**Product**
A compact vacuum ejector that turns compressed air into suction for a gripping pad. It has a built-in supply valve, release valve and vacuum switch.

**Who needs it**
Builders of pick-and-place machines. They want one unit beside the gripper that makes vacuum, reports grip and blows the part off.

**Performance at 0.5 MPa supply**
- Vacuum of at least 75 kPa below atmosphere
- Free suction of at least 50 L/min
- Air use of at most 110 L/min
- Blow-off adjustable by screwdriver down to nothing; the setting stays put and the adjuster cannot be lost

**Size and mass**
- At most 18 mm thick, 125 mm long and 125 mm high, without leads and fittings
- At most 220 g, because it rides on a moving arm

**Interfaces**
- Three M4 screws through the thickness, in an L of 30 x 30 mm
- Two G1/8 (ISO 228) female ports on the front; fittings tightened to 5 N m
- Valves: 24 V DC, at most 1.5 W each, able to stay on without limit
- Switch: 12 to 24 V DC, NPN output, 80 mA, adjustable over 0 to -101 kPa

**Duty and environment**
- Supply up to 0.7 MPa; supply side proof-tested at 1.05 MPa
- Dry, filtered air without oil; 5 to 50 °C
- Both valves shut when power fails; each can be worked by hand without power
- Dust drawn in at the pad must not reach the ejector
- Filter changed by hand and exhaust silencing with a small tool, with the unit bolted on

**Making**
- 30,000 a year, by a maker of pneumatic components
- No plant for sealing porous metal, so pressure parts are leak-tested one by one
- Windings made in-house carry at most 6 A/mm² continuously

**Design reasoning**

**What the brief turns into**

- Supply side: 0.7 MPa in service, 1.05 MPa at proof.
- Vacuum side: nearly 0.1 MPa inward. The worst outward case is a blocked pad with both valves open at 0.7 MPa. Nozzle and release needle let in through 2.2 mm², and the first diffuser lets out through 5.3 mm². That gives 8 bar x 2.2 / 5.3 = 3.3 bar absolute, which I round up to 0.25 MPa gauge.
- Filter cover: if it fails it flies off, so I size its fastening for the full 0.7 MPa. Over the 330 mm² within its gasket's outer edge that is 230 N.

**1. One nozzle has to suck twice**

Choked flow is about 0.2 L/s per mm² and bar absolute. A 1.3 mm throat (1.33 mm²) at 6 bar absolute therefore uses about 95 L/min.

A single stage on this nozzle sucks an estimated 25 L/min. Doubling the nozzle area to reach 50 would use about 190 L/min, against a limit of 110. So the first diffuser's stream drives a second stage, and the pair should suck about 70 L/min. A rubber flap shuts the second stage off once the vacuum is deeper than it can make. The first stage then goes on alone to an estimated -84 kPa.

The throats are 1.3, 2.6 and 3.5 mm. The nozzle widens to 2 mm and ends 0.5 mm above the first diffuser's mouth. Nozzle and first diffuser each centre in the piece below on a 4.97 mm spigot in a 5 mm bore.

**2. Eighteen millimetres allows one row**

The main valve cartridges sit in 10 mm bores. Two abreast need 20 mm before any wall, so they stand one behind the other at x = 29 and 45. Everything else follows in line:

- filter in front
- valve block and pilots on top
- ejector upright behind the body
- switch last

The result is 16 mm thick.

**3. Air moves the main valves; coils only steer it**

A coil acting directly on the main seat would fight 0.7 MPa x 15.9 mm² = 11 N over about a millimetre. A coil that fits a 10 mm wide case pulls an estimated 0.6 N over 0.25 mm. So each coil opens a 0.4 mm pilot orifice, where 0.7 MPa on the seat's mean diameter of 0.5 mm pushes with only about 0.14 N.

Pilot air works an 8 mm piston above a 6 mm stem. At 0.5 MPa:

- open, with the outlet full: (50.3 - 28.3) mm² x 0.5 = 11 N holds it down
- returning: 28.3 x 0.5 = 14 N pushes it up
- shut: (28.3 - 15.9) x 0.5 = 6 N holds the seat

A piston no larger than the stem would lose its hold as soon as the outlet filled. At 0.5 MPa the 6 N beats an estimated 5 N of ring drag by only 1 N, so a return spring is needed; it isn't in the model yet. The open valve passes about 7 mm², five times the nozzle throat.

For hand operation, a button with a 45 degree ramp lifts the pilot plunger, and a spring returns it.

**4. A coil that may stay on**

The winding has 3,950 turns of 0.053 mm wire with a mean turn of 20 mm. That is 79 m and about 620 ohm, so 24 V drives 39 mA, or 18 A/mm². This is three times the winding limit. The lamp board therefore gives full voltage only for pull-in, then holds at about 12 mA, or 5.5 A/mm². A thicker wire at the same current would need a longer or wider coil.

**5. Blow-off joins outside the filter**

The release valve feeds the pad side through a needle with a 1.2 mm seat. The needle opens 1 mm in two turns, to about 0.9 mm². An O-ring's friction keeps the setting and a cross pin keeps the needle in.

**6. A large filter behind one knob**

A disc in the pad port would offer under 1 cm². A flat sleeve, 58 mm round and 38.9 mm long, gives 23 cm² within the same thickness. Air passes it from outside to inside.

One M4 bolt through the middle draws the cover on. At 230 N its 8.8 mm² thread section carries 26 MPa. Snaps would save the bolt, but they would have to carry that load and still open by hand.

**7. Metal where threads and pressure ask for it**

The body takes G1/8 fittings at 5 N m and the mounting screws, so it is die-cast aluminium. Zinc casts more easily but would add over 100 g, against 25 g to spare. Milling from bar would mean cutting the 36 mm deep filter chamber 30,000 times a year.

Valve block, ejector housing and adapter are moulded in PBT-GF30. At proof the supply gallery lifts the block with about 1.05 MPa x 340 mm² = 360 N, which four M2 screws share. Over their 45.5 mm spacing the block bends by about 0.03 mm, and the gasket is squeezed by 0.25 mm.

**8. The switch reads behind the filter**

A passage leads from the first suction space through housing and adapter to a silicon sensor. This keeps coarse dust off the sensor.

**Making**

- Body: die-cast with slides and drafted cores; 0.5 mm stock on the narrow faces; then milled, drilled, tapped and painted.
- Block, housing, adapter, cases, covers, pilot bodies and caps: injection-moulded, with 0.5 degree draft on most sides.
- Nozzle and diffusers (aluminium), poppets, sleeves and needle (brass): turned. Bore and seat come from one chucking where they must run true.
- Plungers and cores: turned 430 steel. Pole plates and frames: stamped 430. Guide tubes: 304, brazed to plate and core.
- Draw bolt: cold-headed and rolled, with the knob moulded over it.
- Gaskets, seat rings and grommet: moulded NBR. Flap and felt silencers: die-cut.
- Springs: coiled from 304 wire. Windings: wound on moulded nylon bobbins. Boards: etched, then parts placed and reflowed.

**Bought**

O-rings, screws, stop pin, 6 mm sealing ball, sintered 30 micron filter element, pressure sensor, pin headers, coil pins, valve plugs, leads and the switch's three-core cable.

**Assembly**

1. Leak-test the machined body and press in the ball.
2. Drop each poppet into its sleeve, stretch on the seat ring from below, and set the cartridges in the body.
3. Fit needle and pin to the valve block; screw it down over its gasket.
4. Load nozzle, diffusers and plug into the housing from below.
5. Lay in the flap; screw housing and adapter to the body with three M2.5 screws.
6. Build and calibrate the switch; screw it on.
7. Fit silencers and their covers, then filter, filter cover and knob.
8. Build and leak-test the pilots; screw them on and plug in the leads.
9. Test vacuum, flow, release, leakage and switch point.

**Check against the brief**

The model that follows still lacks the three changes called for below, and cannot be released without them.

- Size: met, 16 x 110.8 x 112 mm over knob and plugs.
- Mass: met, 195 g.
- Air use: met by calculation, about 95 L/min, and 100 with a 1.33 mm throat.
- Vacuum and free suction: estimated at -84 kPa and about 70 L/min; to be tested.
- Blow-off: shuts fully and is captive, met; that ring friction keeps the setting on a moving arm is to be tested. Part of the release air escapes through filter and diffusers, so the flow at the pad is to be tested.
- Mounting and ports: met, three 4.5 mm holes in an L of 30 x 30 mm and two G1/8 threads 9 mm deep in front. Fitting torque: to be tested.
- Proof pressure: to be tested. The housing's wall beside the upper screws is 0.7 mm, at about 5 MPa. The pilots' steel guide tube is only 0.1 mm, at 1.05 x 1.65 / 0.1 = 17 MPa.
- Valve power: met, at most 1.15 W each at pull-in and 0.5 W holding; the coil's own share is 24² / 620 = 0.93 W at pull-in.
- Winding limit: not shown. At 24 V it is 5.5 A/mm² against 6, without the tolerances of supply, resistors and wire; the holding current has to be worked out with them, and lowered if it passes 6.
- Staying on at 50 °C: to be tested; the hottest resistor is estimated at 97 °C.
- Dry air without oil, 5 to 50 °C: to be tested. The sliding rings need a lasting grease, still to be chosen, and their drag at 5 °C has to be worked out.
- Switch supply of 12 to 24 V, range and output: to be tested at calibration. The sensor's maker has to confirm that it stands the 0.25 MPa of a blocked pad.
- Reporting grip: missed when the filter is clogged, because the switch then reads a vacuum that the pad doesn't have.
- Shut without power, and hand operation: provided; to be tested on each unit. Below 5 N of ring drag / 12.4 mm² = 0.4 MPa a main valve may stay ajar, which misses the brief.
- Dust: met for grains above the element's 30 micron; missed for finer dust, which passes. A finer element of the same size must replace it; the buyer has to name the finest grain, and suction has to be tested with it.
- Service: filter by knob, met. Levering off the louvred cover: not shown. Its barbs slope only 0.25 mm over 0.7 mm, so friction above about 0.36 can lock them; slope and pull-off force have to be worked out before release. The felt behind the blank cover, which no exhaust passes through, stays in.

**Weak spots, all still open**

- The 6 N that holds a main valve shut faces an estimated 2.5 to 5 N of ring drag, so low supply pressure may leave a leak. A spring under each poppet must help it shut; the supply valve's well ends 0.4 mm below the open poppet and needs a narrow pocket for it. A spring that beats 5 N of drag alone leaves 11 - 5 - 5 = 1 N to open the valve fully at 0.5 MPa, so its force has to be worked out and opening tested.
- The override button returns only if its bore and ring groove are moulded within 0.05 mm. Stuck, it holds its valve open, so the ring's drag at both limits has to be worked out against the spring.
- A clogged filter can make the switch report grip too early, and the arm may then drop the part. The sensing passage must start on the pad side of the filter, with a small filter disc of its own; this costs a drilling in the body and a separate, sealed passage through the housing.
- The louvred side needs free air in front of it; the buyer has to say whether the mounting leaves that side free.

design.py (build123d, millimetres) builds the pieces and their assembly, and ends with product, the parts list, where each made piece names the folder of its shop programs. Its other words: bodies: what moves as one, the first standing still; joins: how the copies of a body hold; joints: a tree, each at 0 in the pose drawn; after: joints that move first; holds_by: the pair that keeps a setting, or hand, or load; stops: copies that meet at the end of a range; followers: pushed along until they touch; springs: their two ends; cables: drawn only; order: each copy with the way it comes from, and how far; show: about six seconds of the product at work; stands: false if it is held, hung or bolted down; mounted: what a wall, door or bench holds; comes_out: pulls right out; along: threaded on before the wire is fixed; limbs: a latch, tab or flap that bends as part of its piece; yearly: how many are made in a year; spec: the ratings, loads, sizes and flows of such a product; harnesses: wires and cables with their ends, holds and runs, cut to length. Part 1 of 2:

FILE: design.py
"""Two-stage vacuum ejector with supply valve, release valve and vacuum switch."""
from math import cos, radians, sin, tan

from build123d import *


# Stack
THICK, BODY_L, BODY_H, BLOCK_H = 16, 60, 70, 15
HOUSING_L, ADAPTER_L, SWITCH_L = 11.5, 8, 23.5
ADAPTER_X = BODY_L + HOUSING_L
SWITCH_X = ADAPTER_X + ADAPTER_L
SIDE = THICK / 2
EDGE, STOCK = 0.4, 0.5
DRAFT = 0.5  # on the mouldings' sides
GASKET_T, GASKET_SEAT, LAND, BEAD = 1, 0.75, 1.3, 15  # bead gaskets and face rings, squeezed by a quarter
CATCH_PLAY = 0.15  # behind the snaps' barbs
FACE_SEAT_D, RING_GROOVE, SLIDING_GLAND = 6.2, 1.3, 1.75  # seats of the 1 mm O-rings; sliding ones are squeezed by an eighth

# Body
PORT_D, PORT_PITCH, PORT_DRILL = 9.73, 0.907, 8.8  # G1/8, ISO 228
PORT_THREAD, PORT_MOUTH, SUPPLY_Z, VACUUM_Z = 9, 10.8, 62, 10
PORTS = [(SUPPLY_Z, 11), (VACUUM_Z, 13.5)]  # height and drilled depth
LINK_AT, LINK_D, LINK_DEPTH = (-2.3, 62.5), 3.6, 13.5  # supply port to gallery
MOUNT_D, MOUNT_MOUTH, MOUNT_PITCH, MOUNT_X, MOUNT_Z = 4.5, 5.4, 30, 50, 56.3
MOUNTS = [(MOUNT_X - MOUNT_PITCH, MOUNT_Z), (MOUNT_X, MOUNT_Z), (MOUNT_X, MOUNT_Z - MOUNT_PITCH)]
BLOCK_SCREWS = [(x, y) for x in (10, 55.5) for y in (-5.9, 5.9)]
BLOCK_TAP, STACK_TAP, BOLT_TAP, RUN_OUT = 4, 6.3, 9, 0.8  # thread depths
STACK_SCREWS = [(-5.4, 60), (5.4, 60), (0, 3.7)]  # the far and the low one
RISER_X, RISER_D, RISER_TOP = 14.5, 5.93, 25.5  # vacuum port to filter, shut by a ball
OUTLET_Z, OUTLET_D, OUTLET_DEPTH = 61.8, 3.2, 13  # supply poppet to nozzle

# Filter
FILTER_Z, NOTCH_L, NOTCH_H, NOTCH_R = 36.3, 7, 33, 2.3
CHAMBER_W, CHAMBER_H, CHAMBER_R, CHAMBER_END = 12, 25, 4, 43
ELEMENT_GAP, ELEMENT_T, COVER_WALL, RIM_GASKET_T, BOSS_X = 1.45, 1, 2.5, 1.2, 29
END_SEAL_T, END_SEAL_SQUEEZE, ELEMENT_PLAY, PRONG_X, PRONG_TIP = 2, 0.4, 0.2, 9, 15
ELEMENT_X = COVER_WALL + END_SEAL_T - END_SEAL_SQUEEZE
KNOB_D, KNOB_TOP_D, KNOB_H, FLUTES = 12, 9.3, 7.8, 10
BOLT_D, BOLT_L, BOLT_THREAD, BOLT_HEAD_D, BOLT_HEAD_H, BOLT_SUNK = 4, 38.5, 10, 6.4, 3.2, 2.2

# Exhaust
WINDOW_X, WINDOW_Z, WINDOW_L, WINDOW_H = 38.9, 10.5, 38.2, 18.6
PANEL_T, LEDGE_Y = 1.2, 3
SLOTS, SLOT_W, SLOT_PITCH, SLOT_LEAN, GRILLE_L, GRILLE_H = 16, 1, 2.02, 20, 32.4, 12.2
HOOKS_X, HOOK_W, HOOK_Z, HOOK_CATCH, HOOK_SLOPE = (-9.5, 4.5), 4.4, 7.3, SIDE + LEDGE_Y, 0.25
SILENCER_L, SILENCER_H, SILENCER_T = 36, 16.4, 4  # squeezed by 0.2

# Main valves and release needle
RELEASE_X, SUPPLY_X, SEAT_Z, GALLERY_Z = 29, 45, 64, 66.8
POPPETS = [(RELEASE_X, 0), (SUPPLY_X, 0)]
SLEEVE_D, COLLAR_D, SLEEVE_H, LEAD_IN, WELL_D = 8, 10, 17.5, 0.6, 7  # the sleeves' bores in body and valve block
PISTON_D, STEM_D, THROAT_D, WAIST_D, POPPET_STROKE = 8, 6, 4.2, 2.2, 1.2
STEM_H, SHOULDER_Z, STEP_H, PISTON_RING_Z, STEM_RING_Z = 6.4, 6.8, 13.3, 15.85, 8.8
FOOT_RING_Z, COLLAR_RINGS, SEAT_GROOVE = 1.4, (8.3, 12.15), (-1.5, 0.3)
SLEEVE_HOLE_D, SLEEVE_HOLE_Z, BREATHER_D, BREATHER_Z = 3, 4.3, 1, 10.4
SLEEVE_TOP = SEAT_Z + SLEEVE_H - BODY_H
SLEEVE_ROOF = SLEEVE_TOP + 0.4
NEEDLE_Y, NEEDLE_Z, NEEDLE_D, SCREW_SLOT = 1.8, 4.1, 4.3, (0.6, 0.8)
NEEDLE_X, NEEDLE_TRAVEL, NEEDLE_RING, NEEDLE_THREAD = 0.8, 1, 5.25, (7.7, 13.9)
NEEDLE_BORE, NEEDLE_TAP, NEEDLE_SEAT_X, NEEDLE_PIN = 8.2, 7.8, 18, (3.5, NEEDLE_Y + 1.65)
BLOW_IN, BLOW_OUT, BLOW_D, BLOW_LEAN, BLOW_DEPTHS = (20.5, NEEDLE_Y), (15.4, NEEDLE_Y), 2, 19, (17.5, 22.5)  # release passages
NEEDLE_BORES = [(NEEDLE_BORE, NEEDLE_D), (NEEDLE_SEAT_X, 2.5), (BLOW_IN[0], 1.2)]  # head, thread, seat
PILOT_FEED, FEED_TOP, SIGNAL_X, SIGNAL_DIP, SIGNAL_L, PASSAGE_D = (9.8, -1.4), 8, 10.85, 27, 16, 1.2  # the front pilot's air
HEAD_SUNK = 2.2

# Ejector
JET_X, BORE_D, BORE_TOP = HOUSING_L / 2, 7.6, 67
MOUTH_W, FIRST_MOUTH, SECOND_MOUTH, EXHAUST_MOUTH = 11, (41, 53), (26, 38), (7.5, 16.5)
FLAP_X, FLAP_T, FLAP_W, FLAP_H, FLAP_ROOT = 56.5, 1, 10, 10.3, 2.2
PLUG_H, SECOND_H, FIRST_H, NOZZLE_H = 14, 23.6, 17.9, 4  # shoulder to shoulder
FIRST_Z = PLUG_H + SECOND_H
NOZZLE_Z = FIRST_Z + FIRST_H
NOZZLE_THROAT, FIRST_THROAT, SECOND_THROAT, SPIGOT_D = 1.3, 2.6, 3.5, 5
NOZZLE_TIP, EXIT_D, EXIT_L, TIP_LAND = 5.2, 2, 3.3, 0.3  # the nozzle's reach and its widening cone
NOZZLE_D, FIRST_D, SECOND_D, STACK_PLAY = 6.4, 6.45, 6.8, 0.3
NOZZLE_RING, FIRST_RING, SECOND_RING = 2, 1.9, 8.5
SUCTION_D, FIRST_SUCTION, SECOND_SUCTION = 3, 14.1, 20.3
KEY_L, KEY_W, KEY_H = 4.5, 1.8, 1.2  # on the bore plug
STACK_SUNK = 3

# Vacuum switch
CASE_WALL, LAMP_L, LAMP_H = 1.5, 5.8, 5
TRIMMERS, TRIMMER_D = [(6.7, -3), (14.7, -3)], 3.8
CABLE_AT, CABLE_D, GROMMET_D, GROMMET_NECK = (6, 3.3), 3.5, 5.8, 4.6
CABLE_WAY, CABLE_TIP = [(2.6, 7.8), (9.5, 10.5), (18, 7.3), (25, 1.5), (31, -1.6)], (37, -2.5)
SENSE_Y, SENSE_HOLE_Y, SENSE_HOLE_D, SENSOR_X, SENSOR_Z = -4, -5.3, 1.3, 8.4, 45.5
SWITCH_SCREWS, SWITCH_GRIP, RIB_W = [(-4.2, 12), (-4.2, 53.5)], 3.5, 6.6
BOARD_Y, BOARD_T, BOARD_X, BOARD_Z, PEG_X = 0.3, 1, (2, 21.5), (8, 67.5), 16
LID_HOOKS, LID_CATCH, CABLE_PADS, CLAMP_Z = (22, 40), 2.65, (5.5, 23), 59

# Pilot valves
PILOT_X, PILOT_W, PILOT_H, PILOT_L, COIL_L = 2.2, 10, 12.2, 12, 14
PILOT_END = PILOT_L + COIL_L
PILOT_SCREWS, PILOT_SUNK, PILOT_TAP = [(5.1, -3.6), (5.1, 3.6)], 1.5, 6
BUTTON_X, BUTTON_D = 9, 3.4
BUTTON_PLAY, BUTTON_OVER, BUTTON_RING, BUTTON_FOOT, TONGUE_X, TONGUE_W = 0.2, 0.15, 8.85, 3, 9.95, 2
BUTTON_SPRING_D, BUTTON_WIRE = 3.1, 0.4
AXIS_Z, INLET_X, PILOT_OUT_X, ORIFICE_D, SEAT_BOSS_D, ROOM_D, ROOM_X = 5.3, 5.6, 9.5, 0.4, 2.05, 4.4, 9.7
PLUNGER_X, PLUNGER_L, PLUNGER_D, RIM_D, PLUNGER_STROKE = 10.1, 8.2, 3.2, 3.9, 0.25
SEAL_D, SEAL_T, CREST, VENT_CREST = 1.3, 0.8, 0.05, 0.03  # the rubber pads, and how far their seats sink in
POLE_X, POLE_T, POLE_FOOT, POLE_R, POLE_SEAT = 12.5, 1.52, 0.4, 0.8, 0.57
POLE_SCREWS, POLE_SCREW_HOLE, POLE_SCREW_SINK = [(s * 2.7, AXIS_Z + s * 3.35) for s in (-1, 1)], 1.3, 2.05
GUIDE_D, GUIDE_OUT, SPIGOT_L = 3.3, 3.5, 1.5  # guide tube
THIN, FLANGE_T, TUBE_D, WINDING_D, WINDING_L = 0.8, 0.6, 4.6, 8.1, 8.7
FRAME_X, FRAME_T, FRAME_R, FRAME_W, FRAME_Z, FRAME_FOOT, NECK_D = 12.7, 0.91, 1, 4.6, 10.1, 2.3, 2.2
CRUSH_W, CRUSH_L, CRUSH_Z = 0.5, 1, FRAME_Z + FRAME_T - 0.04  # the rib that holds the frame down on the pole plate
POLE_HOLE, POLE_TOP, NECK_HOLE = GUIDE_OUT + 0.03, FRAME_Z + 0.03, NECK_D - 0.03
BUTTON_STROKE = BUTTON_PLAY + PLUNGER_STROKE
BOBBIN_X = POLE_X + POLE_T
WINDING_X = BOBBIN_X + FLANGE_T
BOBBIN_END = WINDING_X + WINDING_L + FLANGE_T
BACK_X = BOBBIN_END + 0.1
CORE_X = PLUNGER_X + PLUNGER_L + PLUNGER_STROKE
GUIDE_L = CORE_X + SPIGOT_L - POLE_X
VENT_D, VENT_BORE, SPRING_D, SPRING_WIRE, SPRING_X = 0.45, 0.8, 3.8, 0.22, PLUNGER_X + 0.5
CAP_Z, LAMP_Z, SOCKET_Z, PLUG_Z, CAP_LEAN = 16.3, 20, 22.7, 26.5, 6.5
PLUG_X, LEAD_COLLAR, PIN_PITCH, LEAD_L = 15.5, 0.5, 2.54, 43
LAMP_BOARD_X, LAMP_BOARD_W, LAMP_BOARD_T = (13, 25), 8, 0.8
COIL_PINS, COIL_PIN_D, COIL_PIN_L, COIL_PIN_Z, POST_Z = [(24, -3), (24, 3)], 0.5, 6, 7.5, 9.6
PINS, PIN_W, HEADER_H, LATCH_Z = [(PLUG_X, y * PIN_PITCH / 2) for y in (-1, 1)], 0.64, 2.5, LAMP_Z + 1.2

# Supply gallery: from, to, width, depth
GALLERY = [(PILOT_FEED, (13.4, -2.6), 2.2, 1.5), ((13.4, -2.6), (26, -2.6), 3.2, BODY_H - GALLERY_Z),
           (*POPPETS, COLLAR_D + LEAD_IN, BODY_H - GALLERY_Z), (POPPETS[1], (BODY_L - PILOT_X - INLET_X, 0), 2.2, 1.5)]
CUT = Mode.SUBTRACT
STANDING = (Align.CENTER, Align.CENTER, Align.MIN)


def span(size, middle=0):
    return middle - size / 2, middle + size / 2


def grown(ends, by):
    return ends[0] - by, ends[1] + by


def raise_sketch(outline, axis, start, end, taper=0, mode=Mode.ADD):
    """Extrudes a sketch of (y, z), (x, z) or (x, y) along x, y or z; with a taper it narrows toward its end."""
    plane = {"x": Plane.YZ.offset(start), "y": Plane.XZ.offset(-start), "z": Plane.XY.offset(start)}[axis]
    way = Vector(0, 0, 1 if (end > start) != (axis == "y") else -1)
    features = []
    for face in outline.faces():
        with BuildPart(mode=Mode.PRIVATE) as feature:
            extrude(face, amount=abs(end - start), dir=way)
            if taper:
                draft(feature.faces().filter_by(Axis.Z, reverse=True), Plane((0, 0, 0), z_dir=way), taper)
        features.append(plane * feature.part)
    add(features, mode=mode)


def pad(axis, start, end, u, v, r=0, taper=0, mode=Mode.ADD):
    with BuildSketch() as outline:
        with Locations((sum(u) / 2, sum(v) / 2)):
            Rectangle(u[1] - u[0], v[1] - v[0])
        if r:
            fillet(outline.vertices(), r)
    raise_sketch(outline, axis, start, end, taper, mode)


def pocket(axis, start, end, u, v, r=0, taper=0):
    pad(axis, start, end, u, v, r, taper, CUT)


def boss(axis, start, end, centres, d, taper=0, mode=Mode.ADD):
    with BuildSketch() as outline:
        with Locations(*centres):
            Circle(d / 2)
    raise_sketch(outline, axis, start, end, taper, mode)


def bore(axis, start, end, centres, d, taper=0):
    boss(axis, start, end, centres, d, taper, CUT)


def slot(axis, start, end, a, b, width, taper=0, mode=CUT):
    with BuildSketch() as outline:
        SlotCenterPoint((Vector(a) + Vector(b)) / 2, b, width)
    raise_sketch(outline, axis, start, end, taper, mode)


def profile(axis, start, end, corners, taper=0, mode=Mode.ADD):
    with BuildSketch() as outline:
        Polygon(*corners, align=None)
    raise_sketch(outline, axis, start, end, taper, mode)


def turn(corners, mode=Mode.ADD):
    """Revolves (diameter, height) corners about z."""
    with BuildSketch(Plane.XZ) as section:
        Polygon(*[(d / 2, z) for d, z in corners], align=None)
    revolve(section.sketch, Axis.Z, mode=mode)


def groove(at, root, width=RING_GROOVE):
    low, high = span(width, at)
    turn([(root, low), (THICK, low), (THICK, high), (root, high)], CUT)


def drilled(at, along, d, depth):
    """A drilled hole with its 118 degree point."""
    with Locations(Plane(at, z_dir=-Vector(along))):
        Hole(d / 2, depth)
    with Locations(Plane(Vector(at) + Vector(along).normalized() * depth, z_dir=along)):
        Cone(d / 2, 0, 0.3 * d, align=STANDING, mode=CUT)


def countersink(at, along, d):
    with Locations(Plane(at, z_dir=along)):
        Cone(d / 2, 0, d / 2, align=STANDING, mode=CUT)


def jet_bore(z):
    return BORE_D - 2 * z * tan(radians(DRAFT))


def blow_way():
    """The slanted passage runs from the needle's inlet down toward the release poppet's axis."""
    flat = (Vector(POPPETS[0]) - Vector(BLOW_IN)).normalized()
    return (flat * tan(radians(BLOW_LEAN)) - Vector(0, 0, 1)).normalized()


def front_cores():
    """The filter cover's notch, the filter chamber round the bolt's boss, and both ports."""
    with BuildPart() as cores:
        pad("x", -1, NOTCH_L - STOCK, span(THICK + 8), span(NOTCH_H - 0.2, FILTER_Z), 0, 14)
        pad("x", NOTCH_L - 1, CHAMBER_END, span(CHAMBER_W), span(CHAMBER_H, FILTER_Z), CHAMBER_R, 1.5)
        for z in (FILTER_Z - 6.8, FILTER_Z + 6.8):
            pad("x", CHAMBER_END, CHAMBER_END + 3, span(6.8), span(5.6, z), 1.5, 4)
        for z in span(NOTCH_H - 3.4, FILTER_Z):
            pad("x", 0, 10.5, span(12.4), span(2.4, z), 0.8, 1.5)  # lightening
        bore("x", CHAMBER_END, BOSS_X + 1, [(0, FILTER_Z)], 6.6, 1.3)
        bore("x", BOSS_X + 1, BOSS_X, [(0, FILTER_Z)], 6, 25)  # leads the element on
        boss("x", -1, PORT_THREAD + 1.5, [(0, z) for z, _ in PORTS], PORT_DRILL - 0.4, 2)
    return cores.part


def rear_cores():
    """Both suction passages, the flap's seat, the exhaust, the supply outlet and two lightening pockets"""
    face = BODY_L + STOCK
    with BuildPart() as cores:
        pad("x", face, CHAMBER_END + 2, span(MOUTH_W), FIRST_MOUTH, 2, 2.5)
        pad("x", face, FLAP_X, span(MOUTH_W), SECOND_MOUTH, 1, 4)
        pad("x", FLAP_X, CHAMBER_END + 1, span(7.4), (30.2, 35.2), 1.5, 2.5)
        pad("x", face, BODY_L - 4.5, span(MOUTH_W), EXHAUST_MOUTH, 1, 4)
        pad("x", face, 54, span(7), (54.7, 58.2), 1, 4)
        pad("x", face, 49, span(MOUTH_W), (20, 23.2), 1, 2)
        boss("x", face, SUPPLY_X + 3, [(0, OUTLET_Z)], OUTLET_D - 0.3, 1.5)
    return cores.part


def top_cores():
    """The supply gallery, its link to the port, the wells under the poppets and lightening pockets"""
    face = BODY_H + STOCK
    with BuildPart() as cores:
        for a, b, width, depth in GALLERY:
            slot("z", face, BODY_H - depth, a, b, width, 4, Mode.ADD)
        pad("z", GALLERY_Z, 60.2, (12.4, 23.6), (-3.9, -1.3), 1, 2)
        pad("z", face, 60.2, (13.6, 23.6), (4.4, 6.8), 1, 2)
        pad("z", GALLERY_Z, 51, (34.8, 39.2), span(8), 1.2, 2.5)
        boss("z", GALLERY_Z, 52, POPPETS[:1], WELL_D, 2)
        boss("z", GALLERY_Z, 60, POPPETS[1:], WELL_D, 2)
        pad("z", 60, 54.5, (42.3, 45.8), span(3.6), 1.5, 3)
        pad("z", face, 65.3, (55.4, 58.4), span(7), 1, 4)
    return cores.part


def riser_core():
    with BuildPart() as core:
        boss("z", -1, RISER_TOP, [(RISER_X, 0)], RISER_D - 0.3, 1.3)
    return core.part


def make_body_blank():
    """What the two die halves form, with stock on the four narrow faces."""
    window = span(WINDOW_L, WINDOW_X), span(WINDOW_H, WINDOW_Z)
    with BuildPart() as blank:
        pad("y", -SIDE, SIDE, grown((0, BODY_L), STOCK), grown((0, BODY_H), STOCK))
        chamfer(blank.edges().filter_by(Axis.Y, reverse=True), EDGE + STOCK)
        for s in (-1, 1):  # exhaust window: rebate, room for the silencer, ledge for the hooks
            pocket("y", s * SIDE, s * (SIDE - PANEL_T - CATCH_PLAY), *window, 0.4, 3)
            pocket("y", s * (SIDE - PANEL_T), s * LEDGE_Y, *[grown(w, -0.9) for w in window], 0.8, 3)
            pocket("y", s * LEDGE_Y, 0, *[grown(w, -1.75) for w in window], 0.8, 3)
            pad("y", 0, s * LEDGE_Y, (51, 57.5), (1.5, 6.5), 0.8, 3)  # the low stack screw's boss
            bore("y", s * SIDE, 0, MOUNTS, MOUNT_D - 0.5, 2)
    return blank.part


def make_body():
    with BuildPart() as body:
        add(make_body_blank())
        add([front_cores(), rear_cores(), top_cores(), riser_core()], mode=CUT)
        pad("y", -THICK, THICK, (0, BODY_L), (0, BODY_H), mode=Mode.INTERSECT)
        with BuildSketch(Plane.XZ):
            with Locations((0, FILTER_Z)):
                RectangleRounded(2 * NOTCH_L, NOTCH_H, NOTCH_R)
        extrude(amount=SIDE, both=True, mode=CUT)
        for z, depth in PORTS:  # G1/8
            bore("x", 0, depth, [(0, z)], PORT_DRILL)
            bore("x", 0, PORT_THREAD, [(0, z)], PORT_D)
            countersink((0, 0, z), (1, 0, 0), PORT_MOUTH)
        drilled((0, *LINK_AT), (1, 0, 0), LINK_D, LINK_DEPTH)
        bore("y", -SIDE, SIDE, MOUNTS, MOUNT_D)
        for x, z in MOUNTS:
            for s in (-1, 1):
                countersink((x, s * SIDE, z), (0, -s, 0), MOUNT_MOUTH)
        drilled((BOSS_X, 0, FILTER_Z), (1, 0, 0), 3.3, BOLT_TAP + 2 * RUN_OUT)
        bore("x", BOSS_X, BOSS_X + BOLT_TAP, [(0, FILTER_Z)], BOLT_D)
        for x, y in BLOCK_SCREWS:
            drilled((x, y, BODY_H), (0, 0, -1), 1.6, BLOCK_TAP + RUN_OUT)
        bore("z", BODY_H, BODY_H - BLOCK_TAP, BLOCK_SCREWS, 2)
        for y, z in STACK_SCREWS:
            drilled((BODY_L, y, z), (-1, 0, 0), 2.05, STACK_TAP + RUN_OUT)
        bore("x", BODY_L, BODY_L - STACK_TAP, STACK_SCREWS, 2.5)
        bore("z", BODY_H, SEAT_Z, POPPETS, SLEEVE_D)
        bore("z", GALLERY_Z, GALLERY_Z - 1, POPPETS, SLEEVE_D + LEAD_IN, 30)  # leads the O-rings in
        drilled((BODY_L, 0, OUTLET_Z), (-1, 0, 0), OUTLET_D, OUTLET_DEPTH)
        drilled((*BLOW_OUT, BODY_H), (0, 0, -1), BLOW_D, BLOW_DEPTHS[1])
        drilled(Vector(*BLOW_IN, BODY_H) - blow_way(), blow_way(), BLOW_D, BLOW_DEPTHS[0] + 1)
        drilled((RISER_X, 0, 0), (0, 0, 1), round(RISER_D - 0.1, 1), RISER_TOP)
        bore("z", 0, 8, [(RISER_X, 0)], RISER_D)
    return body.part


def make_sleeve():
    """Valve cartridge, seat downward: throat, stem bore, vented room and piston bore"""
    foot, collar, relief = SLEEVE_D - 0.05, COLLAR_D - 0.2, BREATHER_Z - BREATHER_D / 2
    with BuildPart() as sleeve:
        turn([(THROAT_D + 0.3, 0), (foot - 0.4, 0), (foot, 0.2), (foot, SHOULDER_Z), (collar, SHOULDER_Z), (collar, STEP_H), (collar - 0.3, STEP_H + 0.4),
              (collar - 0.3, SLEEVE_H - 0.15), (collar - 0.6, SLEEVE_H), (PISTON_D + 0.4, SLEEVE_H), (PISTON_D, SLEEVE_H - 0.5), (PISTON_D, STEP_H),
              (STEM_D + 0.5, STEP_H), (STEM_D + 0.5, relief), (STEM_D, relief - 0.5), (STEM_D, STEM_H), (THROAT_D, STEM_H), (THROAT_D, 0.15)])
        groove(FOOT_RING_Z, SLEEVE_D - 2 * GASKET_SEAT)
        for z in COLLAR_RINGS:
            groove(z, COLLAR_D - 1.6)
        groove(BREATHER_Z, COLLAR_D - 0.8)
        for z, d in ((SLEEVE_HOLE_Z, SLEEVE_HOLE_D), (BREATHER_Z, BREATHER_D)):
            bore("y", -collar, collar, [(0, z)], d)
    return sleeve.part


def make_poppet():
    """Pilot air on the piston opens it, supply air under the stem shuts it, and the room between is vented; heights count from the seat"""
    piston, stem, head, (low, high) = PISTON_D - 0.06, STEM_D - 0.06, THROAT_D - 0.1, SEAT_GROOVE
    neck, under, top = STEM_H + POPPET_STROKE + 0.1, STEP_H + POPPET_STROKE, SLEEVE_H - 0.3
    with BuildPart() as poppet:
        turn([(0, low - 0.9), (head - 0.8, low - 0.9), (head, low - 0.4), (head, low), (WAIST_D, low), (WAIST_D, high), (head - 0.4, high),
              (head - 0.4, high + 0.5), (WAIST_D, high + 0.5), (WAIST_D, neck), (stem, neck), (stem, under), (piston, under),
              (piston, top - 0.2), (piston - 0.4, top), (0, top)])
        groove(PISTON_RING_Z, PISTON_D - SLIDING_GLAND)
        groove(STEM_RING_Z, STEM_D - SLIDING_GLAND)
    return poppet.part


def make_seat_ring():
    """Stretched over the poppet's head, it lies deep and tight between two flanges; its cone meets the seat"""
    low, high = grown(SEAT_GROOVE, 0.05)
    with BuildPart() as ring:
        turn([(WAIST_D - 0.1, low), (THROAT_D + 1.2, low), (THROAT_D + 1.2, high - 0.6), (THROAT_D - 0.6, high), (WAIST_D - 0.1, high)])
    return ring.part


def gallery_outline(margin):
    for a, b, width, _ in GALLERY + [(BLOW_OUT, (26, NEEDLE_Y), BLOW_D, 0)] * (margin > 0):
        yield a, b, width + 2 * margin


def make_block_gasket():
    with BuildPart() as gasket:
        for a, b, width in gallery_outline(LAND):
            slot("z", 0, GASKET_T, a, b, width, BEAD, Mode.ADD)
        for a, b, width in gallery_outline(0):
            slot("z", GASKET_T, 0, a, b, width + 0.5, BEAD)
        bore("z", GASKET_T, 0, [BLOW_IN, BLOW_OUT], BLOW_D + 0.5, BEAD)
    return gasket.part


def under_pilots(points):
    """Places on a pilot valve, as they lie on the valve block: the front valve's, then the rear one's."""
    return [(PILOT_X + x, y) for x, y in points] + [(BODY_L - PILOT_X - x, -y) for x, y in points]


def block_drillings():
    """Mouth, way, diameter and depth of the front pilot's feed and signal, the needle's pin hole and both pistons' breathers"""
    inlet, dip = Vector(PILOT_X + INLET_X, 0, BLOCK_H), radians(SIGNAL_DIP)
    feed = Vector(*PILOT_FEED, FEED_TOP) - inlet
    return [(inlet, feed.normalized(), PASSAGE_D, feed.length), (Vector(SIGNAL_X, 0, BLOCK_H), Vector(cos(dip), 0, -sin(dip)), PASSAGE_D, SIGNAL_L),
            (Vector(*NEEDLE_PIN, 0), Vector(0, 0, 1), 1, 8),
            *[(Vector(x, SIDE, SEAT_Z + BREATHER_Z - BODY_H), Vector(0, -1, 0), BREATHER_D, 4) for x, _ in POPPETS]]


def make_valve_block(machined=True):
    top, roof, notch = BLOCK_H, SLEEVE_ROOF, SIGNAL_X + 2
    inlet, _, rear_inlet, rear_outlet = under_pilots([(INLET_X, 0), (PILOT_OUT_X, 0)])
    needle = [(NEEDLE_Y, NEEDLE_Z)]
    with BuildPart() as block:
        pad("z", 0, top, (0, BODY_L), span(THICK), EDGE, DRAFT)
        chamfer(block.faces().sort_by(Axis.Z)[-1].edges(), 0.25)
        for x, y in BLOCK_SCREWS:
            slot("z", top, top - HEAD_SUNK, (x, y), (x, 2 * y), 4.3)
        bore("z", 0, top, BLOCK_SCREWS, 2.4, DRAFT)
        for a, b, width in gallery_outline(LAND + 0.15):
            slot("z", 0, GASKET_SEAT, a, b, width)
        bore("z", 0, roof, POPPETS, COLLAR_D, DRAFT)
        bore("z", GASKET_SEAT, GASKET_SEAT + 1, POPPETS, COLLAR_D + LEAD_IN, 20)  # leads the O-rings in
        for x, _ in POPPETS:
            pad("z", roof, SLEEVE_TOP, span(0.8, x), span(COLLAR_D + 1))  # holds the sleeve down
        # Pilot air: straight through at the rear; at the front a cone and a notch start two slanted drillings
        bore("z", 0, top, [rear_inlet], 1.4)
        bore("z", roof, top, [rear_outlet], PASSAGE_D)
        bore("z", 0, FEED_TOP + 1, [PILOT_FEED], 1.4, DRAFT)
        countersink((*inlet, top), (0, 0, -1), 1.4)
        profile("y", *span(1.4), [(SIGNAL_X, top), (notch, top), (notch - 1.6 * tan(radians(SIGNAL_DIP)), top - 1.6), (SIGNAL_X + 0.3, top - 1.6)], 0, CUT)
        # Release needle
        for end, d in NEEDLE_BORES:
            bore("x", 0, end, needle, d)
        bore("z", 0, NEEDLE_Z + 0.9, [BLOW_IN, BLOW_OUT], 1.6)
        bore("z", top, top - PILOT_TAP - 1, under_pilots(PILOT_SCREWS), 1.25)
        # Coring
        for x, y in (((1.4, 5.6), (-6.6, -1.6)), ((12.8, 22.8), (-4.2, -1.9)), ((12.8, 23.6), (4.9, 6.7)), ((35.3, 38.7), span(9.8)), ((55.4, 58.6), span(6.6))):
            pocket("z", 0, top - 3, x, y, 0.8, DRAFT)
        for y in ((5, 6.8), (-6.8, -5)):
            pocket("z", 0, top - PILOT_TAP - 1.5, (50.2, 53.3), y, 0.8, DRAFT)
        pocket("z", top, 9.2, (2.8, 4.8), (-0.6, 4.6), 0.8, DRAFT)
        pocket("z", top, 7, (12.8, 22.6), (1.9, 3.7), 0.8, DRAFT)
        if machined:
            bore("x", NEEDLE_BORE, NEEDLE_BORE + NEEDLE_TAP, needle, 3)
            bore("z", top, top - PILOT_TAP, under_pilots(PILOT_SCREWS), 1.6)
            for at, way, d, depth in block_drillings():
                drilled(at - 2 * way, way, d, depth + 2)
    return block.part


def make_needle():
    """Slotted head at z = 0, then the stop pin's neck, O-ring, M3 thread and the cone."""
    d, (first, last), seat = NEEDLE_D - 0.1, NEEDLE_THREAD, NEEDLE_SEAT_X - NEEDLE_X - NEEDLE_TRAVEL / 2
    head = first - RING_GROOVE
    with BuildPart() as needle:
        turn([(0, 0), (d, 0), (d, head), (3, head), (3, last - 0.5), (2, last), (2, seat - 1.2), (0.4, seat + 1.2), (0, seat + 1.2)])
        groove(2.55, 2.2, 2.3)
        groove(NEEDLE_RING, NEEDLE_D - 1.7)
        groove((head + first) / 2, 2.3)
        pocket("z", 0, SCREW_SLOT[1], span(SCREW_SLOT[0]), span(2 * d))
    return needle.part


def gasket_outline(margin):
    return span(MOUTH_W + 2 * margin), grown((EXHAUST_MOUTH[0], FIRST_MOUTH[1]), margin), 1 + margin


def jet_core():
    """The bore for the nozzle and diffusers, open at the bottom; above each mouth a cone leads the O-rings in"""
    step = NOZZLE_Z + NOZZLE_H + STACK_PLAY
    with BuildPart() as core:
        turn([(0, 0), (BORE_D, 0), *[corner for low, high in (EXHAUST_MOUTH, SECOND_MOUTH, FIRST_MOUTH)
                                     for corner in ((jet_bore(low), low), (jet_bore(low), high), (jet_bore(high + 0.5), high + 0.5))],
              (jet_bore(step), step), (5.2, step), (5.05, BORE_TOP), (0, BORE_TOP)])
        pad("z", 0, KEY_H + 0.1, (0, KEY_L + 0.2), span(KEY_W + 0.2))
    return Pos(JET_X, 0, 0) * core.part


def make_ejector_housing():
    back, clamp = HOUSING_L - 1.8, (SECOND_MOUTH[0] + 0.5, SECOND_MOUTH[0] + 0.3 + FLAP_ROOT)
    with BuildPart() as housing:
        pad("x", 0, HOUSING_L, span(THICK), (0, BODY_H), EDGE, DRAFT)
        pocket("x", 0, GASKET_SEAT, *gasket_outline(LAND + 0.15))
        bore("x", 0, GASKET_SEAT, [(0, OUTLET_Z)], FACE_SEAT_D)
        bore("x", 0, JET_X, [(0, OUTLET_Z)], OUTLET_D)
        for mouth in (FIRST_MOUTH, (clamp[1] + 0.3, SECOND_MOUTH[1]), EXHAUST_MOUTH):
            pocket("x", 0, back, span(MOUTH_W), mouth, 1, DRAFT)
        pad("x", GASKET_SEAT, FLAP_X + 0.75 * FLAP_T - BODY_L, span(FLAP_W - 1), clamp, 0.4, DRAFT)  # clamps the flap
        add(jet_core(), mode=CUT)
        bore("x", back, HOUSING_L, [(SENSE_Y, SENSOR_Z)], 2)  # to the switch
        bore("x", HOUSING_L, 0, STACK_SCREWS, 2.9, DRAFT)
        for y in ((-6.7, -4.8), (4.8, 6.7)):  # coring
            for z in ((1.5, 6.2), (17.8, 27.5), (54.2, 57.5), (62.5, 68.4)):
                pocket("x", HOUSING_L, 2.2, y, z, 0.6, DRAFT)
    return housing.part


def make_housing_gasket():
    with BuildPart() as gasket:
        pad("x", 0, GASKET_T, *gasket_outline(LAND), BEAD)
        for mouth in (FIRST_MOUTH, SECOND_MOUTH, EXHAUST_MOUTH, (EXHAUST_MOUTH[1] + 2.5, SECOND_MOUTH[0] - 2.5)):
            pocket("x", GASKET_T, 0, span(MOUTH_W + 0.5), grown(mouth, 0.25), 1.2, BEAD)
    return gasket.part


def make_check_flap():
    with BuildPart() as flap:
        pad("x", 0, FLAP_T, span(FLAP_W), (0, FLAP_H), 1)
    return flap.part


def make_nozzle():
    """A slender cone keeps the jet narrow, and ends just above the diffuser's mouth; heights count from its shoulder"""
    with BuildPart() as nozzle:
        turn([(EXIT_D, -NOZZLE_TIP), (EXIT_D + 2 * TIP_LAND, -NOZZLE_TIP), (SPIGOT_D - 0.03, -1.2), (SPIGOT_D - 0.03, 0), (NOZZLE_D, 0), (NOZZLE_D, NOZZLE_H),
              (3.2, NOZZLE_H), (3.2, -0.8), (NOZZLE_THROAT, -1.37), (NOZZLE_THROAT, EXIT_L - NOZZLE_TIP)])
        groove(NOZZLE_RING, round(jet_bore(NOZZLE_Z + NOZZLE_RING) - 1.6, 1))
    return nozzle.part


def make_first_diffuser():
    """Its collar centres the nozzle; its tip is the second stage's nozzle"""
    floor = FIRST_SUCTION - 1.9
    with BuildPart() as diffuser:
        turn([(FIRST_THROAT, -2.8), (FIRST_THROAT + 2 * TIP_LAND, -2.8), (SPIGOT_D - 0.03, -1.2), (SPIGOT_D - 0.03, 0), (FIRST_D, 0), (FIRST_D, FIRST_H),
              (SPIGOT_D, FIRST_H), (SPIGOT_D, floor), (3.4, floor), (FIRST_THROAT, floor - 0.24)])
        groove(FIRST_RING, round(jet_bore(FIRST_Z + FIRST_RING) - 1.6, 1))
        bore("y", -FIRST_D, FIRST_D, [(0, FIRST_SUCTION)], SUCTION_D)
    return diffuser.part


def make_second_diffuser():
    floor = SECOND_SUCTION - 1.9
    with BuildPart() as diffuser:
        turn([(4.8, 0), (SECOND_D, 0), (SECOND_D, SECOND_H), (SPIGOT_D, SECOND_H), (SPIGOT_D, floor), (4.5, floor),
              (SECOND_THROAT, floor - 0.87), (SECOND_THROAT, 10)])
        groove(SECOND_RING, round(jet_bore(PLUG_H + SECOND_RING) - 1.6, 1))
        bore("y", -SECOND_D, SECOND_D, [(0, SECOND_SUCTION)], SUCTION_D)
    return diffuser.part


def make_bore_plug():
    """Carries the stack, turns the exhaust forward, is keyed, and is pinned by the low stack screw"""
    with BuildPart() as plug:
        boss("z", 0, PLUG_H, [(0, 0)], BORE_D - 0.15, DRAFT)
        pad("z", 0, KEY_H, (0, KEY_L), span(KEY_W))
        pocket("x", -BORE_D / 2, 2.2, span(5), (EXHAUST_MOUTH[0], PLUG_H + 3), 1, 2)
        bore("x", -BORE_D, BORE_D, STACK_SCREWS[2:], 2.6)
    return plug.part


def make_adapter_plate():
    floor, seat = ADAPTER_L - 2, ADAPTER_L - STACK_SUNK
    with BuildPart() as adapter:
        pad("x", 0, ADAPTER_L, span(THICK - 0.1), (0.05, BODY_H - 0.05), EDGE, DRAFT)
        pocket("x", 0, floor, span(THICK - 3.6), (1.8, BODY_H - 1.8), 1, 1)
        for y, z in STACK_SCREWS[:2]:
            pad("x", floor, 0, span(5.6, y * 0.9), span(8, z), 1, 1)
        boss("x", floor, 0, [(y, z + 0.5) for y, z in STACK_SCREWS[2:]], 8, 1)
        boss("x", floor, 0, SWITCH_SCREWS, 5.6, 1)
        boss("x", floor, 0, [(SENSE_Y + 0.2, SENSOR_Z)], 8, 1)
        bore("x", 0, ADAPTER_L, STACK_SCREWS, 2.8)
        for y, z in STACK_SCREWS[:2]:
            slot("x", ADAPTER_L, seat, (y, z), (2 * y, z), 5.3)
        bore("x", ADAPTER_L, seat, STACK_SCREWS[2:], 5.3)
        bore("x", 0, ADAPTER_L, SWITCH_SCREWS, 1.8)
        bore("x", 0, ADAPTER_L, [(SENSE_Y, SENSOR_Z)], 2)
        for face, inward in ((0, GASKET_SEAT), (ADAPTER_L, -GASKET_SEAT)):
            bore("x", face, face + inward, [(SENSE_Y, SENSOR_Z)], FACE_SEAT_D)
    return adapter.part


def case_outline(inset, x=(0, SWITCH_L), z=(0, BODY_H)):
    """The switch from the side, with the corner that the lamp window takes."""
    (x0, x1), (z0, z1), slack = grown(x, -inset), grown(z, -inset), 0.6 * inset
    return [(x0, z0), (x1, z0), (x1, z1 - LAMP_H + slack), (x1 - LAMP_L + slack, z1), (x0, z1)]


def make_switch_case():
    floor, socket_top = CASE_WALL - SIDE, BOARD_Y - 3.2
    with BuildPart() as case:
        profile("y", -SIDE, SIDE, case_outline(0))
        chamfer(case.faces().sort_by(Axis.Y)[0].edges().filter_by(lambda e: e.length > 10), EDGE)
        profile("x", 0, SWITCH_L, [(SIDE, 0), (-SIDE, 0), (-SIDE, THICK * tan(radians(DRAFT)))], 0, CUT)
        profile("y", SIDE, SIDE - PANEL_T, case_outline(0.9), 0, CUT)  # the lid's rebate
        profile("y", SIDE - PANEL_T, floor, case_outline(CASE_WALL), DRAFT, CUT)
        for _, z in SWITCH_SCREWS:  # screw tunnels, which carry the board
            pad("y", floor, BOARD_Y, (1, SWITCH_L - 1), span(RIB_W, z), 0, DRAFT)
            boss("y", BOARD_Y, BOARD_Y + 2, [(PEG_X, z)], 2)
        bore("x", 0, SWITCH_GRIP, SWITCH_SCREWS, 2.5)
        bore("x", SWITCH_L, SWITCH_GRIP, SWITCH_SCREWS, 4.9, DRAFT)
        slot("y", floor, socket_top, (SENSOR_X, SENSOR_Z), (3.9, SENSOR_Z), 6.8, DRAFT, Mode.ADD)  # the sensor's socket
        bore("y", socket_top, floor, [(SENSOR_X, SENSOR_Z)], 3.3, DRAFT)
        bore("y", socket_top, socket_top - 1.3, [(SENSOR_X, SENSOR_Z)], 4.6)
        bore("x", 0, SENSOR_X, [(SENSE_HOLE_Y, SENSOR_Z)], SENSE_HOLE_D)
        bore("z", BODY_H, BODY_H - 2, TRIMMERS, TRIMMER_D)
        bore("z", BODY_H, BODY_H - 2, [CABLE_AT], GROMMET_NECK)
        pocket("z", BODY_H, BODY_H - LAMP_H - 0.5, span(2.6, SWITCH_L - 3.3), (-5, 0))  # lets the lamp's light out
        for z in LID_HOOKS:
            for face, inward in ((0, 2), (SWITCH_L, -2)):
                pocket("x", face, face + inward, (LID_CATCH - 1.8, LID_CATCH), span(HOOK_W + 0.6, z))
    return case.part


def hook(root, catch, face, slope=0, thick=1.2, barb=0.7, nose=1.3):
    """A snap arm's section as (across, along): it stands on root, and its barb catches at catch, beyond face; with a slope it lets go."""
    out, on = (1 if face > 0 else -1), (1 if catch > root else -1)
    heel, crest = catch - on * 0.35 * slope, catch + on * 0.65 * slope
    return [(face - out * thick, root), (face, root), (face, heel), (face + out * barb, crest), (face + out * barb, crest + on * 0.2),
            (face - out * 0.15, crest + on * nose), (face - out * (thick - 0.2), crest + on * nose)]


def make_switch_lid():
    inner, reach = SIDE - PANEL_T, SWITCH_L / 2 - CASE_WALL - 0.15
    x, mouth = CABLE_AT[0], BOARD_Y + BOARD_T + 0.2
    with BuildPart() as lid:
        profile("y", inner, SIDE, case_outline(1))
        for z in LID_HOOKS:
            for face in (-reach, reach):
                profile("z", *span(HOOK_W, z), [(SWITCH_L / 2 + u, y) for u, y in hook(inner, LID_CATCH - CATCH_PLAY, face, 0, 1.05, 0.5, 1.1)])
        pad("y", inner, mouth, span(6.8, x), span(1.8, CLAMP_Z), 0, DRAFT)  # a fork grips the cable's jacket
        slot("z", *span(5, CLAMP_Z), CABLE_AT, (x, 0), CABLE_D - 0.4)
        pocket("y", mouth, mouth + 0.8, span(CABLE_D + 0.5, x), span(8, CLAMP_Z), 0, 30)
        posts = [(PEG_X, z) for _, z in SWITCH_SCREWS]
        boss("y", inner, BOARD_Y + BOARD_T, posts, 4.4, DRAFT)
        bore("y", BOARD_Y + BOARD_T, inner, posts, 2.3, DRAFT)
    return lid.part


def make_lamp_window():
    with BuildPart() as window:
        pad("z", 0, -LAMP_H, (-LAMP_L - 1, 0), span(THICK), 0, DRAFT)
        profile("y", -THICK, THICK, [(-LAMP_L, 0), (LAMP_L, -2 * LAMP_H), (-THICK, -THICK), (-THICK, 0)], 0, CUT)
        pad("z", -1, -4.6, span(2.4, -3.3), (-4.9, -0.1), 0, DRAFT)  # light guide
    return window.part


def make_grommet():
    with BuildPart() as grommet:
        turn([(CABLE_D - 0.1, 1.4), (GROMMET_D - 0.6, 1.4), (GROMMET_D, 1.1), (GROMMET_D, 0), (GROMMET_NECK + 0.1, 0), (GROMMET_NECK + 0.1, -1.55),
              (GROMMET_D, -1.55), (GROMMET_D, -1.8), (GROMMET_NECK, -2.4), (CABLE_D - 0.1, -2.4)])
    return grommet.part


def switch_board_outline():
    (x0, x1), (z0, z1) = BOARD_X, BOARD_Z
    return [(x0, z0), (x1, z0), (x1, z1 - 4), (x1 - 4.6, z1), (x0, z1)]


def make_switch_board():
    with BuildPart() as board:
        profile("z", 0, BOARD_T, switch_board_outline())
        bore("z", 0, BOARD_T, [(PEG_X, z) for _, z in SWITCH_SCREWS], 2.2)
    return board.part


def make_pressure_sensor():
    with BuildPart() as sensor:
        pad("z", 0, 3, span(7), span(7))
        for y in (-PIN_PITCH, 0, PIN_PITCH):
            pad("z", 0, 0.2, span(10.6), span(0.5, y))
        boss("z", 3, 5, [(0, 0)], 3)
        bore("z", 5, 2.5, [(0, 0)], 1)
    return sensor.part


def make_blank_cover(slope=0):
    """Its outer face lies at y = 0; the felt presses it outward until the hooks catch behind the window's ledge"""
    with BuildPart() as cover:
        pad("y", 0, PANEL_T, span(WINDOW_L - 0.4), span(WINDOW_H - 0.4), 0.3)
        for x in HOOKS_X:
            for face in (-HOOK_Z, HOOK_Z):
                profile("x", *span(HOOK_W, x), [(y, z) for z, y in hook(PANEL_T, HOOK_CATCH, face, slope)])
    return cover.part


def make_louvred_cover():
    """Its barbs slope, so that it levers off for a new silencer."""
    with BuildPart() as cover:
        add(make_blank_cover(HOOK_SLOPE))
        with BuildSketch(Plane.XZ):
            with Locations((-0.3, 0)):
                with GridLocations(SLOT_PITCH, 1, SLOTS, 1):
                    Rectangle(SLOT_W, 2 * GRILLE_H, rotation=-SLOT_LEAN)
            Rectangle(GRILLE_L, GRILLE_H, mode=Mode.INTERSECT)
        extrude(amount=-PANEL_T, mode=CUT)
    return cover.part


def silencer_outline():
    end, top, floor = SILENCER_L / 2, SILENCER_H / 2, HOOK_Z - 1.1
    notches = [span(HOOK_W, x) for x in HOOKS_X]
    half = [(-end, top), *[corner for a, b in notches for corner in ((a, top), (a, floor), (b, floor), (b, top))], (end, top)]
    return half + [(x, -y) for x, y in half[::-1]]


def make_silencer():
    """One lies under each cover, on the window's ledge; its notches hug that cover's hooks"""
    with BuildPart() as silencer:
        profile("z", 0, SILENCER_T, silencer_outline())
    return silencer.part


def chamber_outline(margin):
    return span(CHAMBER_W + 2 * margin), span(CHAMBER_H + 2 * margin), CHAMBER_R + margin

def make_filter_cover():
    inside = CHAMBER_W - 2 * (ELEMENT_GAP + ELEMENT_T + ELEMENT_PLAY)
    with BuildPart() as prong:  # two of these ribbed cones lift the element onto the cover's axis
        turn([(0, COVER_WALL), (inside, COVER_WALL), (inside - 0.12, PRONG_X), (2.4, PRONG_TIP), (0, PRONG_TIP)])
        for u in ((0.55, inside), (-inside, -0.55)):
            for v in ((0.55, inside), (-inside, -0.55)):
                pocket("z", PRONG_TIP, COVER_WALL, u, v, 0, DRAFT)
    with BuildPart() as cover:
        for end, taper in ((0, 45), (NOTCH_L, DRAFT)):
            pad("x", EDGE, end, span(THICK), span(NOTCH_H - 0.15), 0, taper)
        fillet(cover.faces().sort_by(Axis.X)[-1].edges().filter_by(Axis.Y), NOTCH_R + 0.1)
        pocket("x", NOTCH_L, NOTCH_L - 1, *chamber_outline(0.95))  # gasket groove
        pad("x", NOTCH_L - 1, NOTCH_L, *chamber_outline(-0.15))  # the groove's inner wall
        pocket("x", NOTCH_L, COVER_WALL, *chamber_outline(0.25 - ELEMENT_GAP), DRAFT)
        pocket("x", NOTCH_L, NOTCH_L - 0.5, *chamber_outline(0.55 - ELEMENT_GAP), 35)  # lead-in
        boss("x", COVER_WALL, 5, [(0, 0)], inside - 0.3)
        with Locations(*[Pos(0, 0, z) * Rot(0, 90, 0) for z in span(CHAMBER_H - CHAMBER_W)]):
            add(prong.part)
        bore("x", 0, 5, [(0, 0)], BOLT_D + 0.2)
        bore("x", 0, RING_GROOVE, [(0, 0)], BOLT_D + 1.7)
    return cover.part


def make_cover_gasket():
    with BuildPart() as gasket:
        pad("x", 0, RIM_GASKET_T, *chamber_outline(0.62))
        pocket("x", 0, RIM_GASKET_T, *chamber_outline(-0.18))
    return gasket.part


def make_filter_element(length=CHAMBER_END - ELEMENT_X, outer=0, inner=0):
    with BuildPart() as element:
        pad("x", 0, length, *chamber_outline(outer - ELEMENT_GAP))
        pocket("x", 0, length, *chamber_outline(-ELEMENT_GAP - ELEMENT_T - inner))
    return element.part


def make_element_seal():
    """Grips the cover's prongs, seals the element's front end and presses its rear end on the chamber's floor"""
    return make_filter_element(END_SEAL_T, 0.15, ELEMENT_PLAY + 0.05)


def make_draw_bolt():
    """M4; its knurled head lies in the knob, whose base is at z = 0"""
    tip = BOLT_SUNK - BOLT_L
    with BuildPart() as bolt:
        turn([(0, tip), (BOLT_D - 1, tip), (BOLT_D, tip + 0.5), (BOLT_D, BOLT_SUNK), (BOLT_HEAD_D, BOLT_SUNK),
              (BOLT_HEAD_D, BOLT_SUNK + BOLT_HEAD_H), (0, BOLT_SUNK + BOLT_HEAD_H)])
    return bolt.part


def make_knob():
    with BuildPart() as knob:
        turn([(0, 0), (KNOB_D, 0), (KNOB_D, 0.9), (KNOB_TOP_D, KNOB_H), (0, KNOB_H)])
        with BuildPart(mode=Mode.PRIVATE) as flute:
            profile("y", *span(1.2), [(KNOB_D / 2 - 0.75, 2.2), (KNOB_D, 2.2), (KNOB_D, KNOB_H), (KNOB_TOP_D / 2 - 0.5, KNOB_H)])
        with PolarLocations(0, FLUTES, start_angle=90):
            add(flute.part, mode=CUT)
        add(make_draw_bolt(), mode=CUT)
    return knob.part


def pilot_gasket_outline(start, end, margin, taper, mode):
    boss("z", start, end, [(BUTTON_X, 0)], BUTTON_D + 1.9 + 2 * margin, taper, mode)
    slot("z", start, end, (INLET_X, 0), (BUTTON_X - 1, 0), 3.3 + 2 * margin, taper, mode)


def make_pilot_body():
    axis, nose = [(0, AXIS_Z)], PLUNGER_X + CREST
    rib, (floor, roof) = BUTTON_X + BUTTON_D / 2, grown((FRAME_Z, FRAME_Z + FRAME_T), 0.1)
    with BuildPart() as body:
        pad("z", 0, PILOT_H, (0, PILOT_L + 1), span(PILOT_W), 0, DRAFT)
        pocket("x", PILOT_L, PILOT_L + 1, span(THICK), (0, PILOT_H))
        pad("x", PILOT_L, POLE_X, span(PILOT_W - 2 * THIN - 0.25), (0, PILOT_H - 0.3))  # locates the coil cover
        for x, y in PILOT_SCREWS:
            slot("z", PILOT_H, PILOT_H - PILOT_SUNK, (x, y), (x, 2 * y), 3.5)
        bore("z", 0, PILOT_H, PILOT_SCREWS, 1.75)
        bore("z", 0, PILOT_H, [(BUTTON_X, 0)], BUTTON_D)  # its lower half is the outlet
        bore("x", POLE_X, ROOM_X, axis, ROOM_D)
        bore("x", POLE_X, POLE_X - POLE_SEAT, axis, FACE_SEAT_D)
        bore("x", POLE_X, ROOM_X, POLE_SCREWS, 1)
        boss("x", BUTTON_X - 2, ROOM_X, axis, SEAT_BOSS_D)  # carries the inlet across the button's bore
        boss("x", ROOM_X, nose, axis, 1.6, 48)  # inlet seat
        bore("x", nose, INLET_X, axis, ORIFICE_D)
        bore("z", 0, AXIS_Z + 0.6, [(INLET_X, 0)], 1.2)
        pilot_gasket_outline(0, GASKET_SEAT, 0.1, 0, CUT)
        pocket("x", POLE_X, BUTTON_X, span(TONGUE_W + 0.2), (floor, roof))
        profile("y", *span(CRUSH_W), [(rib, roof), (rib, CRUSH_Z), (rib + CRUSH_L, CRUSH_Z), (POLE_X, roof)])  # takes the button's push off the frame
        pocket("z", 0, PILOT_H - 2.4, (1, 3), span(7.6), 0.6, DRAFT)
    return body.part


def make_pilot_gasket():
    """Its nibs grip its recess and the button's spring while the pilot is off the block"""
    with BuildPart() as gasket:
        pilot_gasket_outline(0, GASKET_T, 0, 8, Mode.ADD)
        bore("z", GASKET_T, 0, [(INLET_X, 0)], 1.5, 8)
        bore("z", GASKET_T, 0, [(BUTTON_X, 0)], BUTTON_D + 0.2, 8)
        for s in (-1, 1):
            slot("z", 0, 0.6, (BUTTON_X, s * (BUTTON_SPRING_D / 2 + 0.35)), (BUTTON_X, s * (BUTTON_D / 2 + 0.75)), 0.8, 0, Mode.ADD)
    return gasket.part


def make_override_button():
    """Its 45 degree ramp wedges the plunger off the seat, its fork stands on the spring, and the frame's tongue keeps it in."""
    rim_x, ramp_z, flat = PLUNGER_X - BUTTON_X, AXIS_Z + RIM_D / 2 + BUTTON_PLAY, ROOM_X - BUTTON_X
    travel = BUTTON_STROKE + BUTTON_OVER
    with BuildPart() as button:
        boss("z", BUTTON_FOOT, PILOT_H, [(0, 0)], BUTTON_D - 0.1)
        profile("y", *span(THICK), [(flat, 0), (flat, ramp_z + flat - rim_x), (rim_x + 1, ramp_z + 1), (rim_x + 1, 0)], 0, CUT)
        slot("x", *span(THICK), (0, 0), (0, AXIS_Z + travel), SEAT_BOSS_D + 0.2)
        groove(BUTTON_RING, BUTTON_D - 1.7)
        pocket("x", BUTTON_D, TONGUE_X - BUTTON_X - 0.1, span(THICK), (FRAME_Z, FRAME_Z + FRAME_T + travel))
        countersink((0, 0, PILOT_H), (0, 0, -1), 1)
    return button.part


def make_plunger():
    """Its PTFE coat runs in the guide tube and keeps it 0.015 off the core"""
    rim = SPRING_X - PLUNGER_X
    with BuildPart() as plunger:
        turn([(0, 0), (RIM_D, 0), (RIM_D, rim), (PLUNGER_D, rim), (PLUNGER_D, PLUNGER_L), (0, PLUNGER_L)])
        for face, floor in ((0, SEAL_T), (PLUNGER_L, PLUNGER_L - SEAL_T)):
            bore("z", face, floor, [(0, 0)], SEAL_D)
    return plunger.part


def make_plunger_seal():
    """One is vulcanised into each end of the plunger, for the inlet and for the vent"""
    with BuildPart() as seal:
        boss("z", 0, SEAL_T, [(0, 0)], SEAL_D)
    return seal.part


def make_guide_tube():
    """Non-magnetic; it is flush with the pole plate's face, so its length sets the plunger's stroke"""
    with BuildPart() as tube:
        boss("z", 0, GUIDE_L, [(0, 0)], GUIDE_OUT)
        bore("z", 0, GUIDE_L, [(0, 0)], GUIDE_D)
    return tube.part


def make_spring(d, wire, length):
    with BuildPart() as spring:
        boss("z", 0, length, [(0, 0)], d)
        bore("z", 0, length, [(0, 0)], d - 2 * wire)
    return spring.part


def make_plunger_spring():
    return make_spring(SPRING_D, SPRING_WIRE, POLE_X - SPRING_X)


def make_button_spring():
    return make_spring(BUTTON_SPRING_D, BUTTON_WIRE, BUTTON_FOOT)
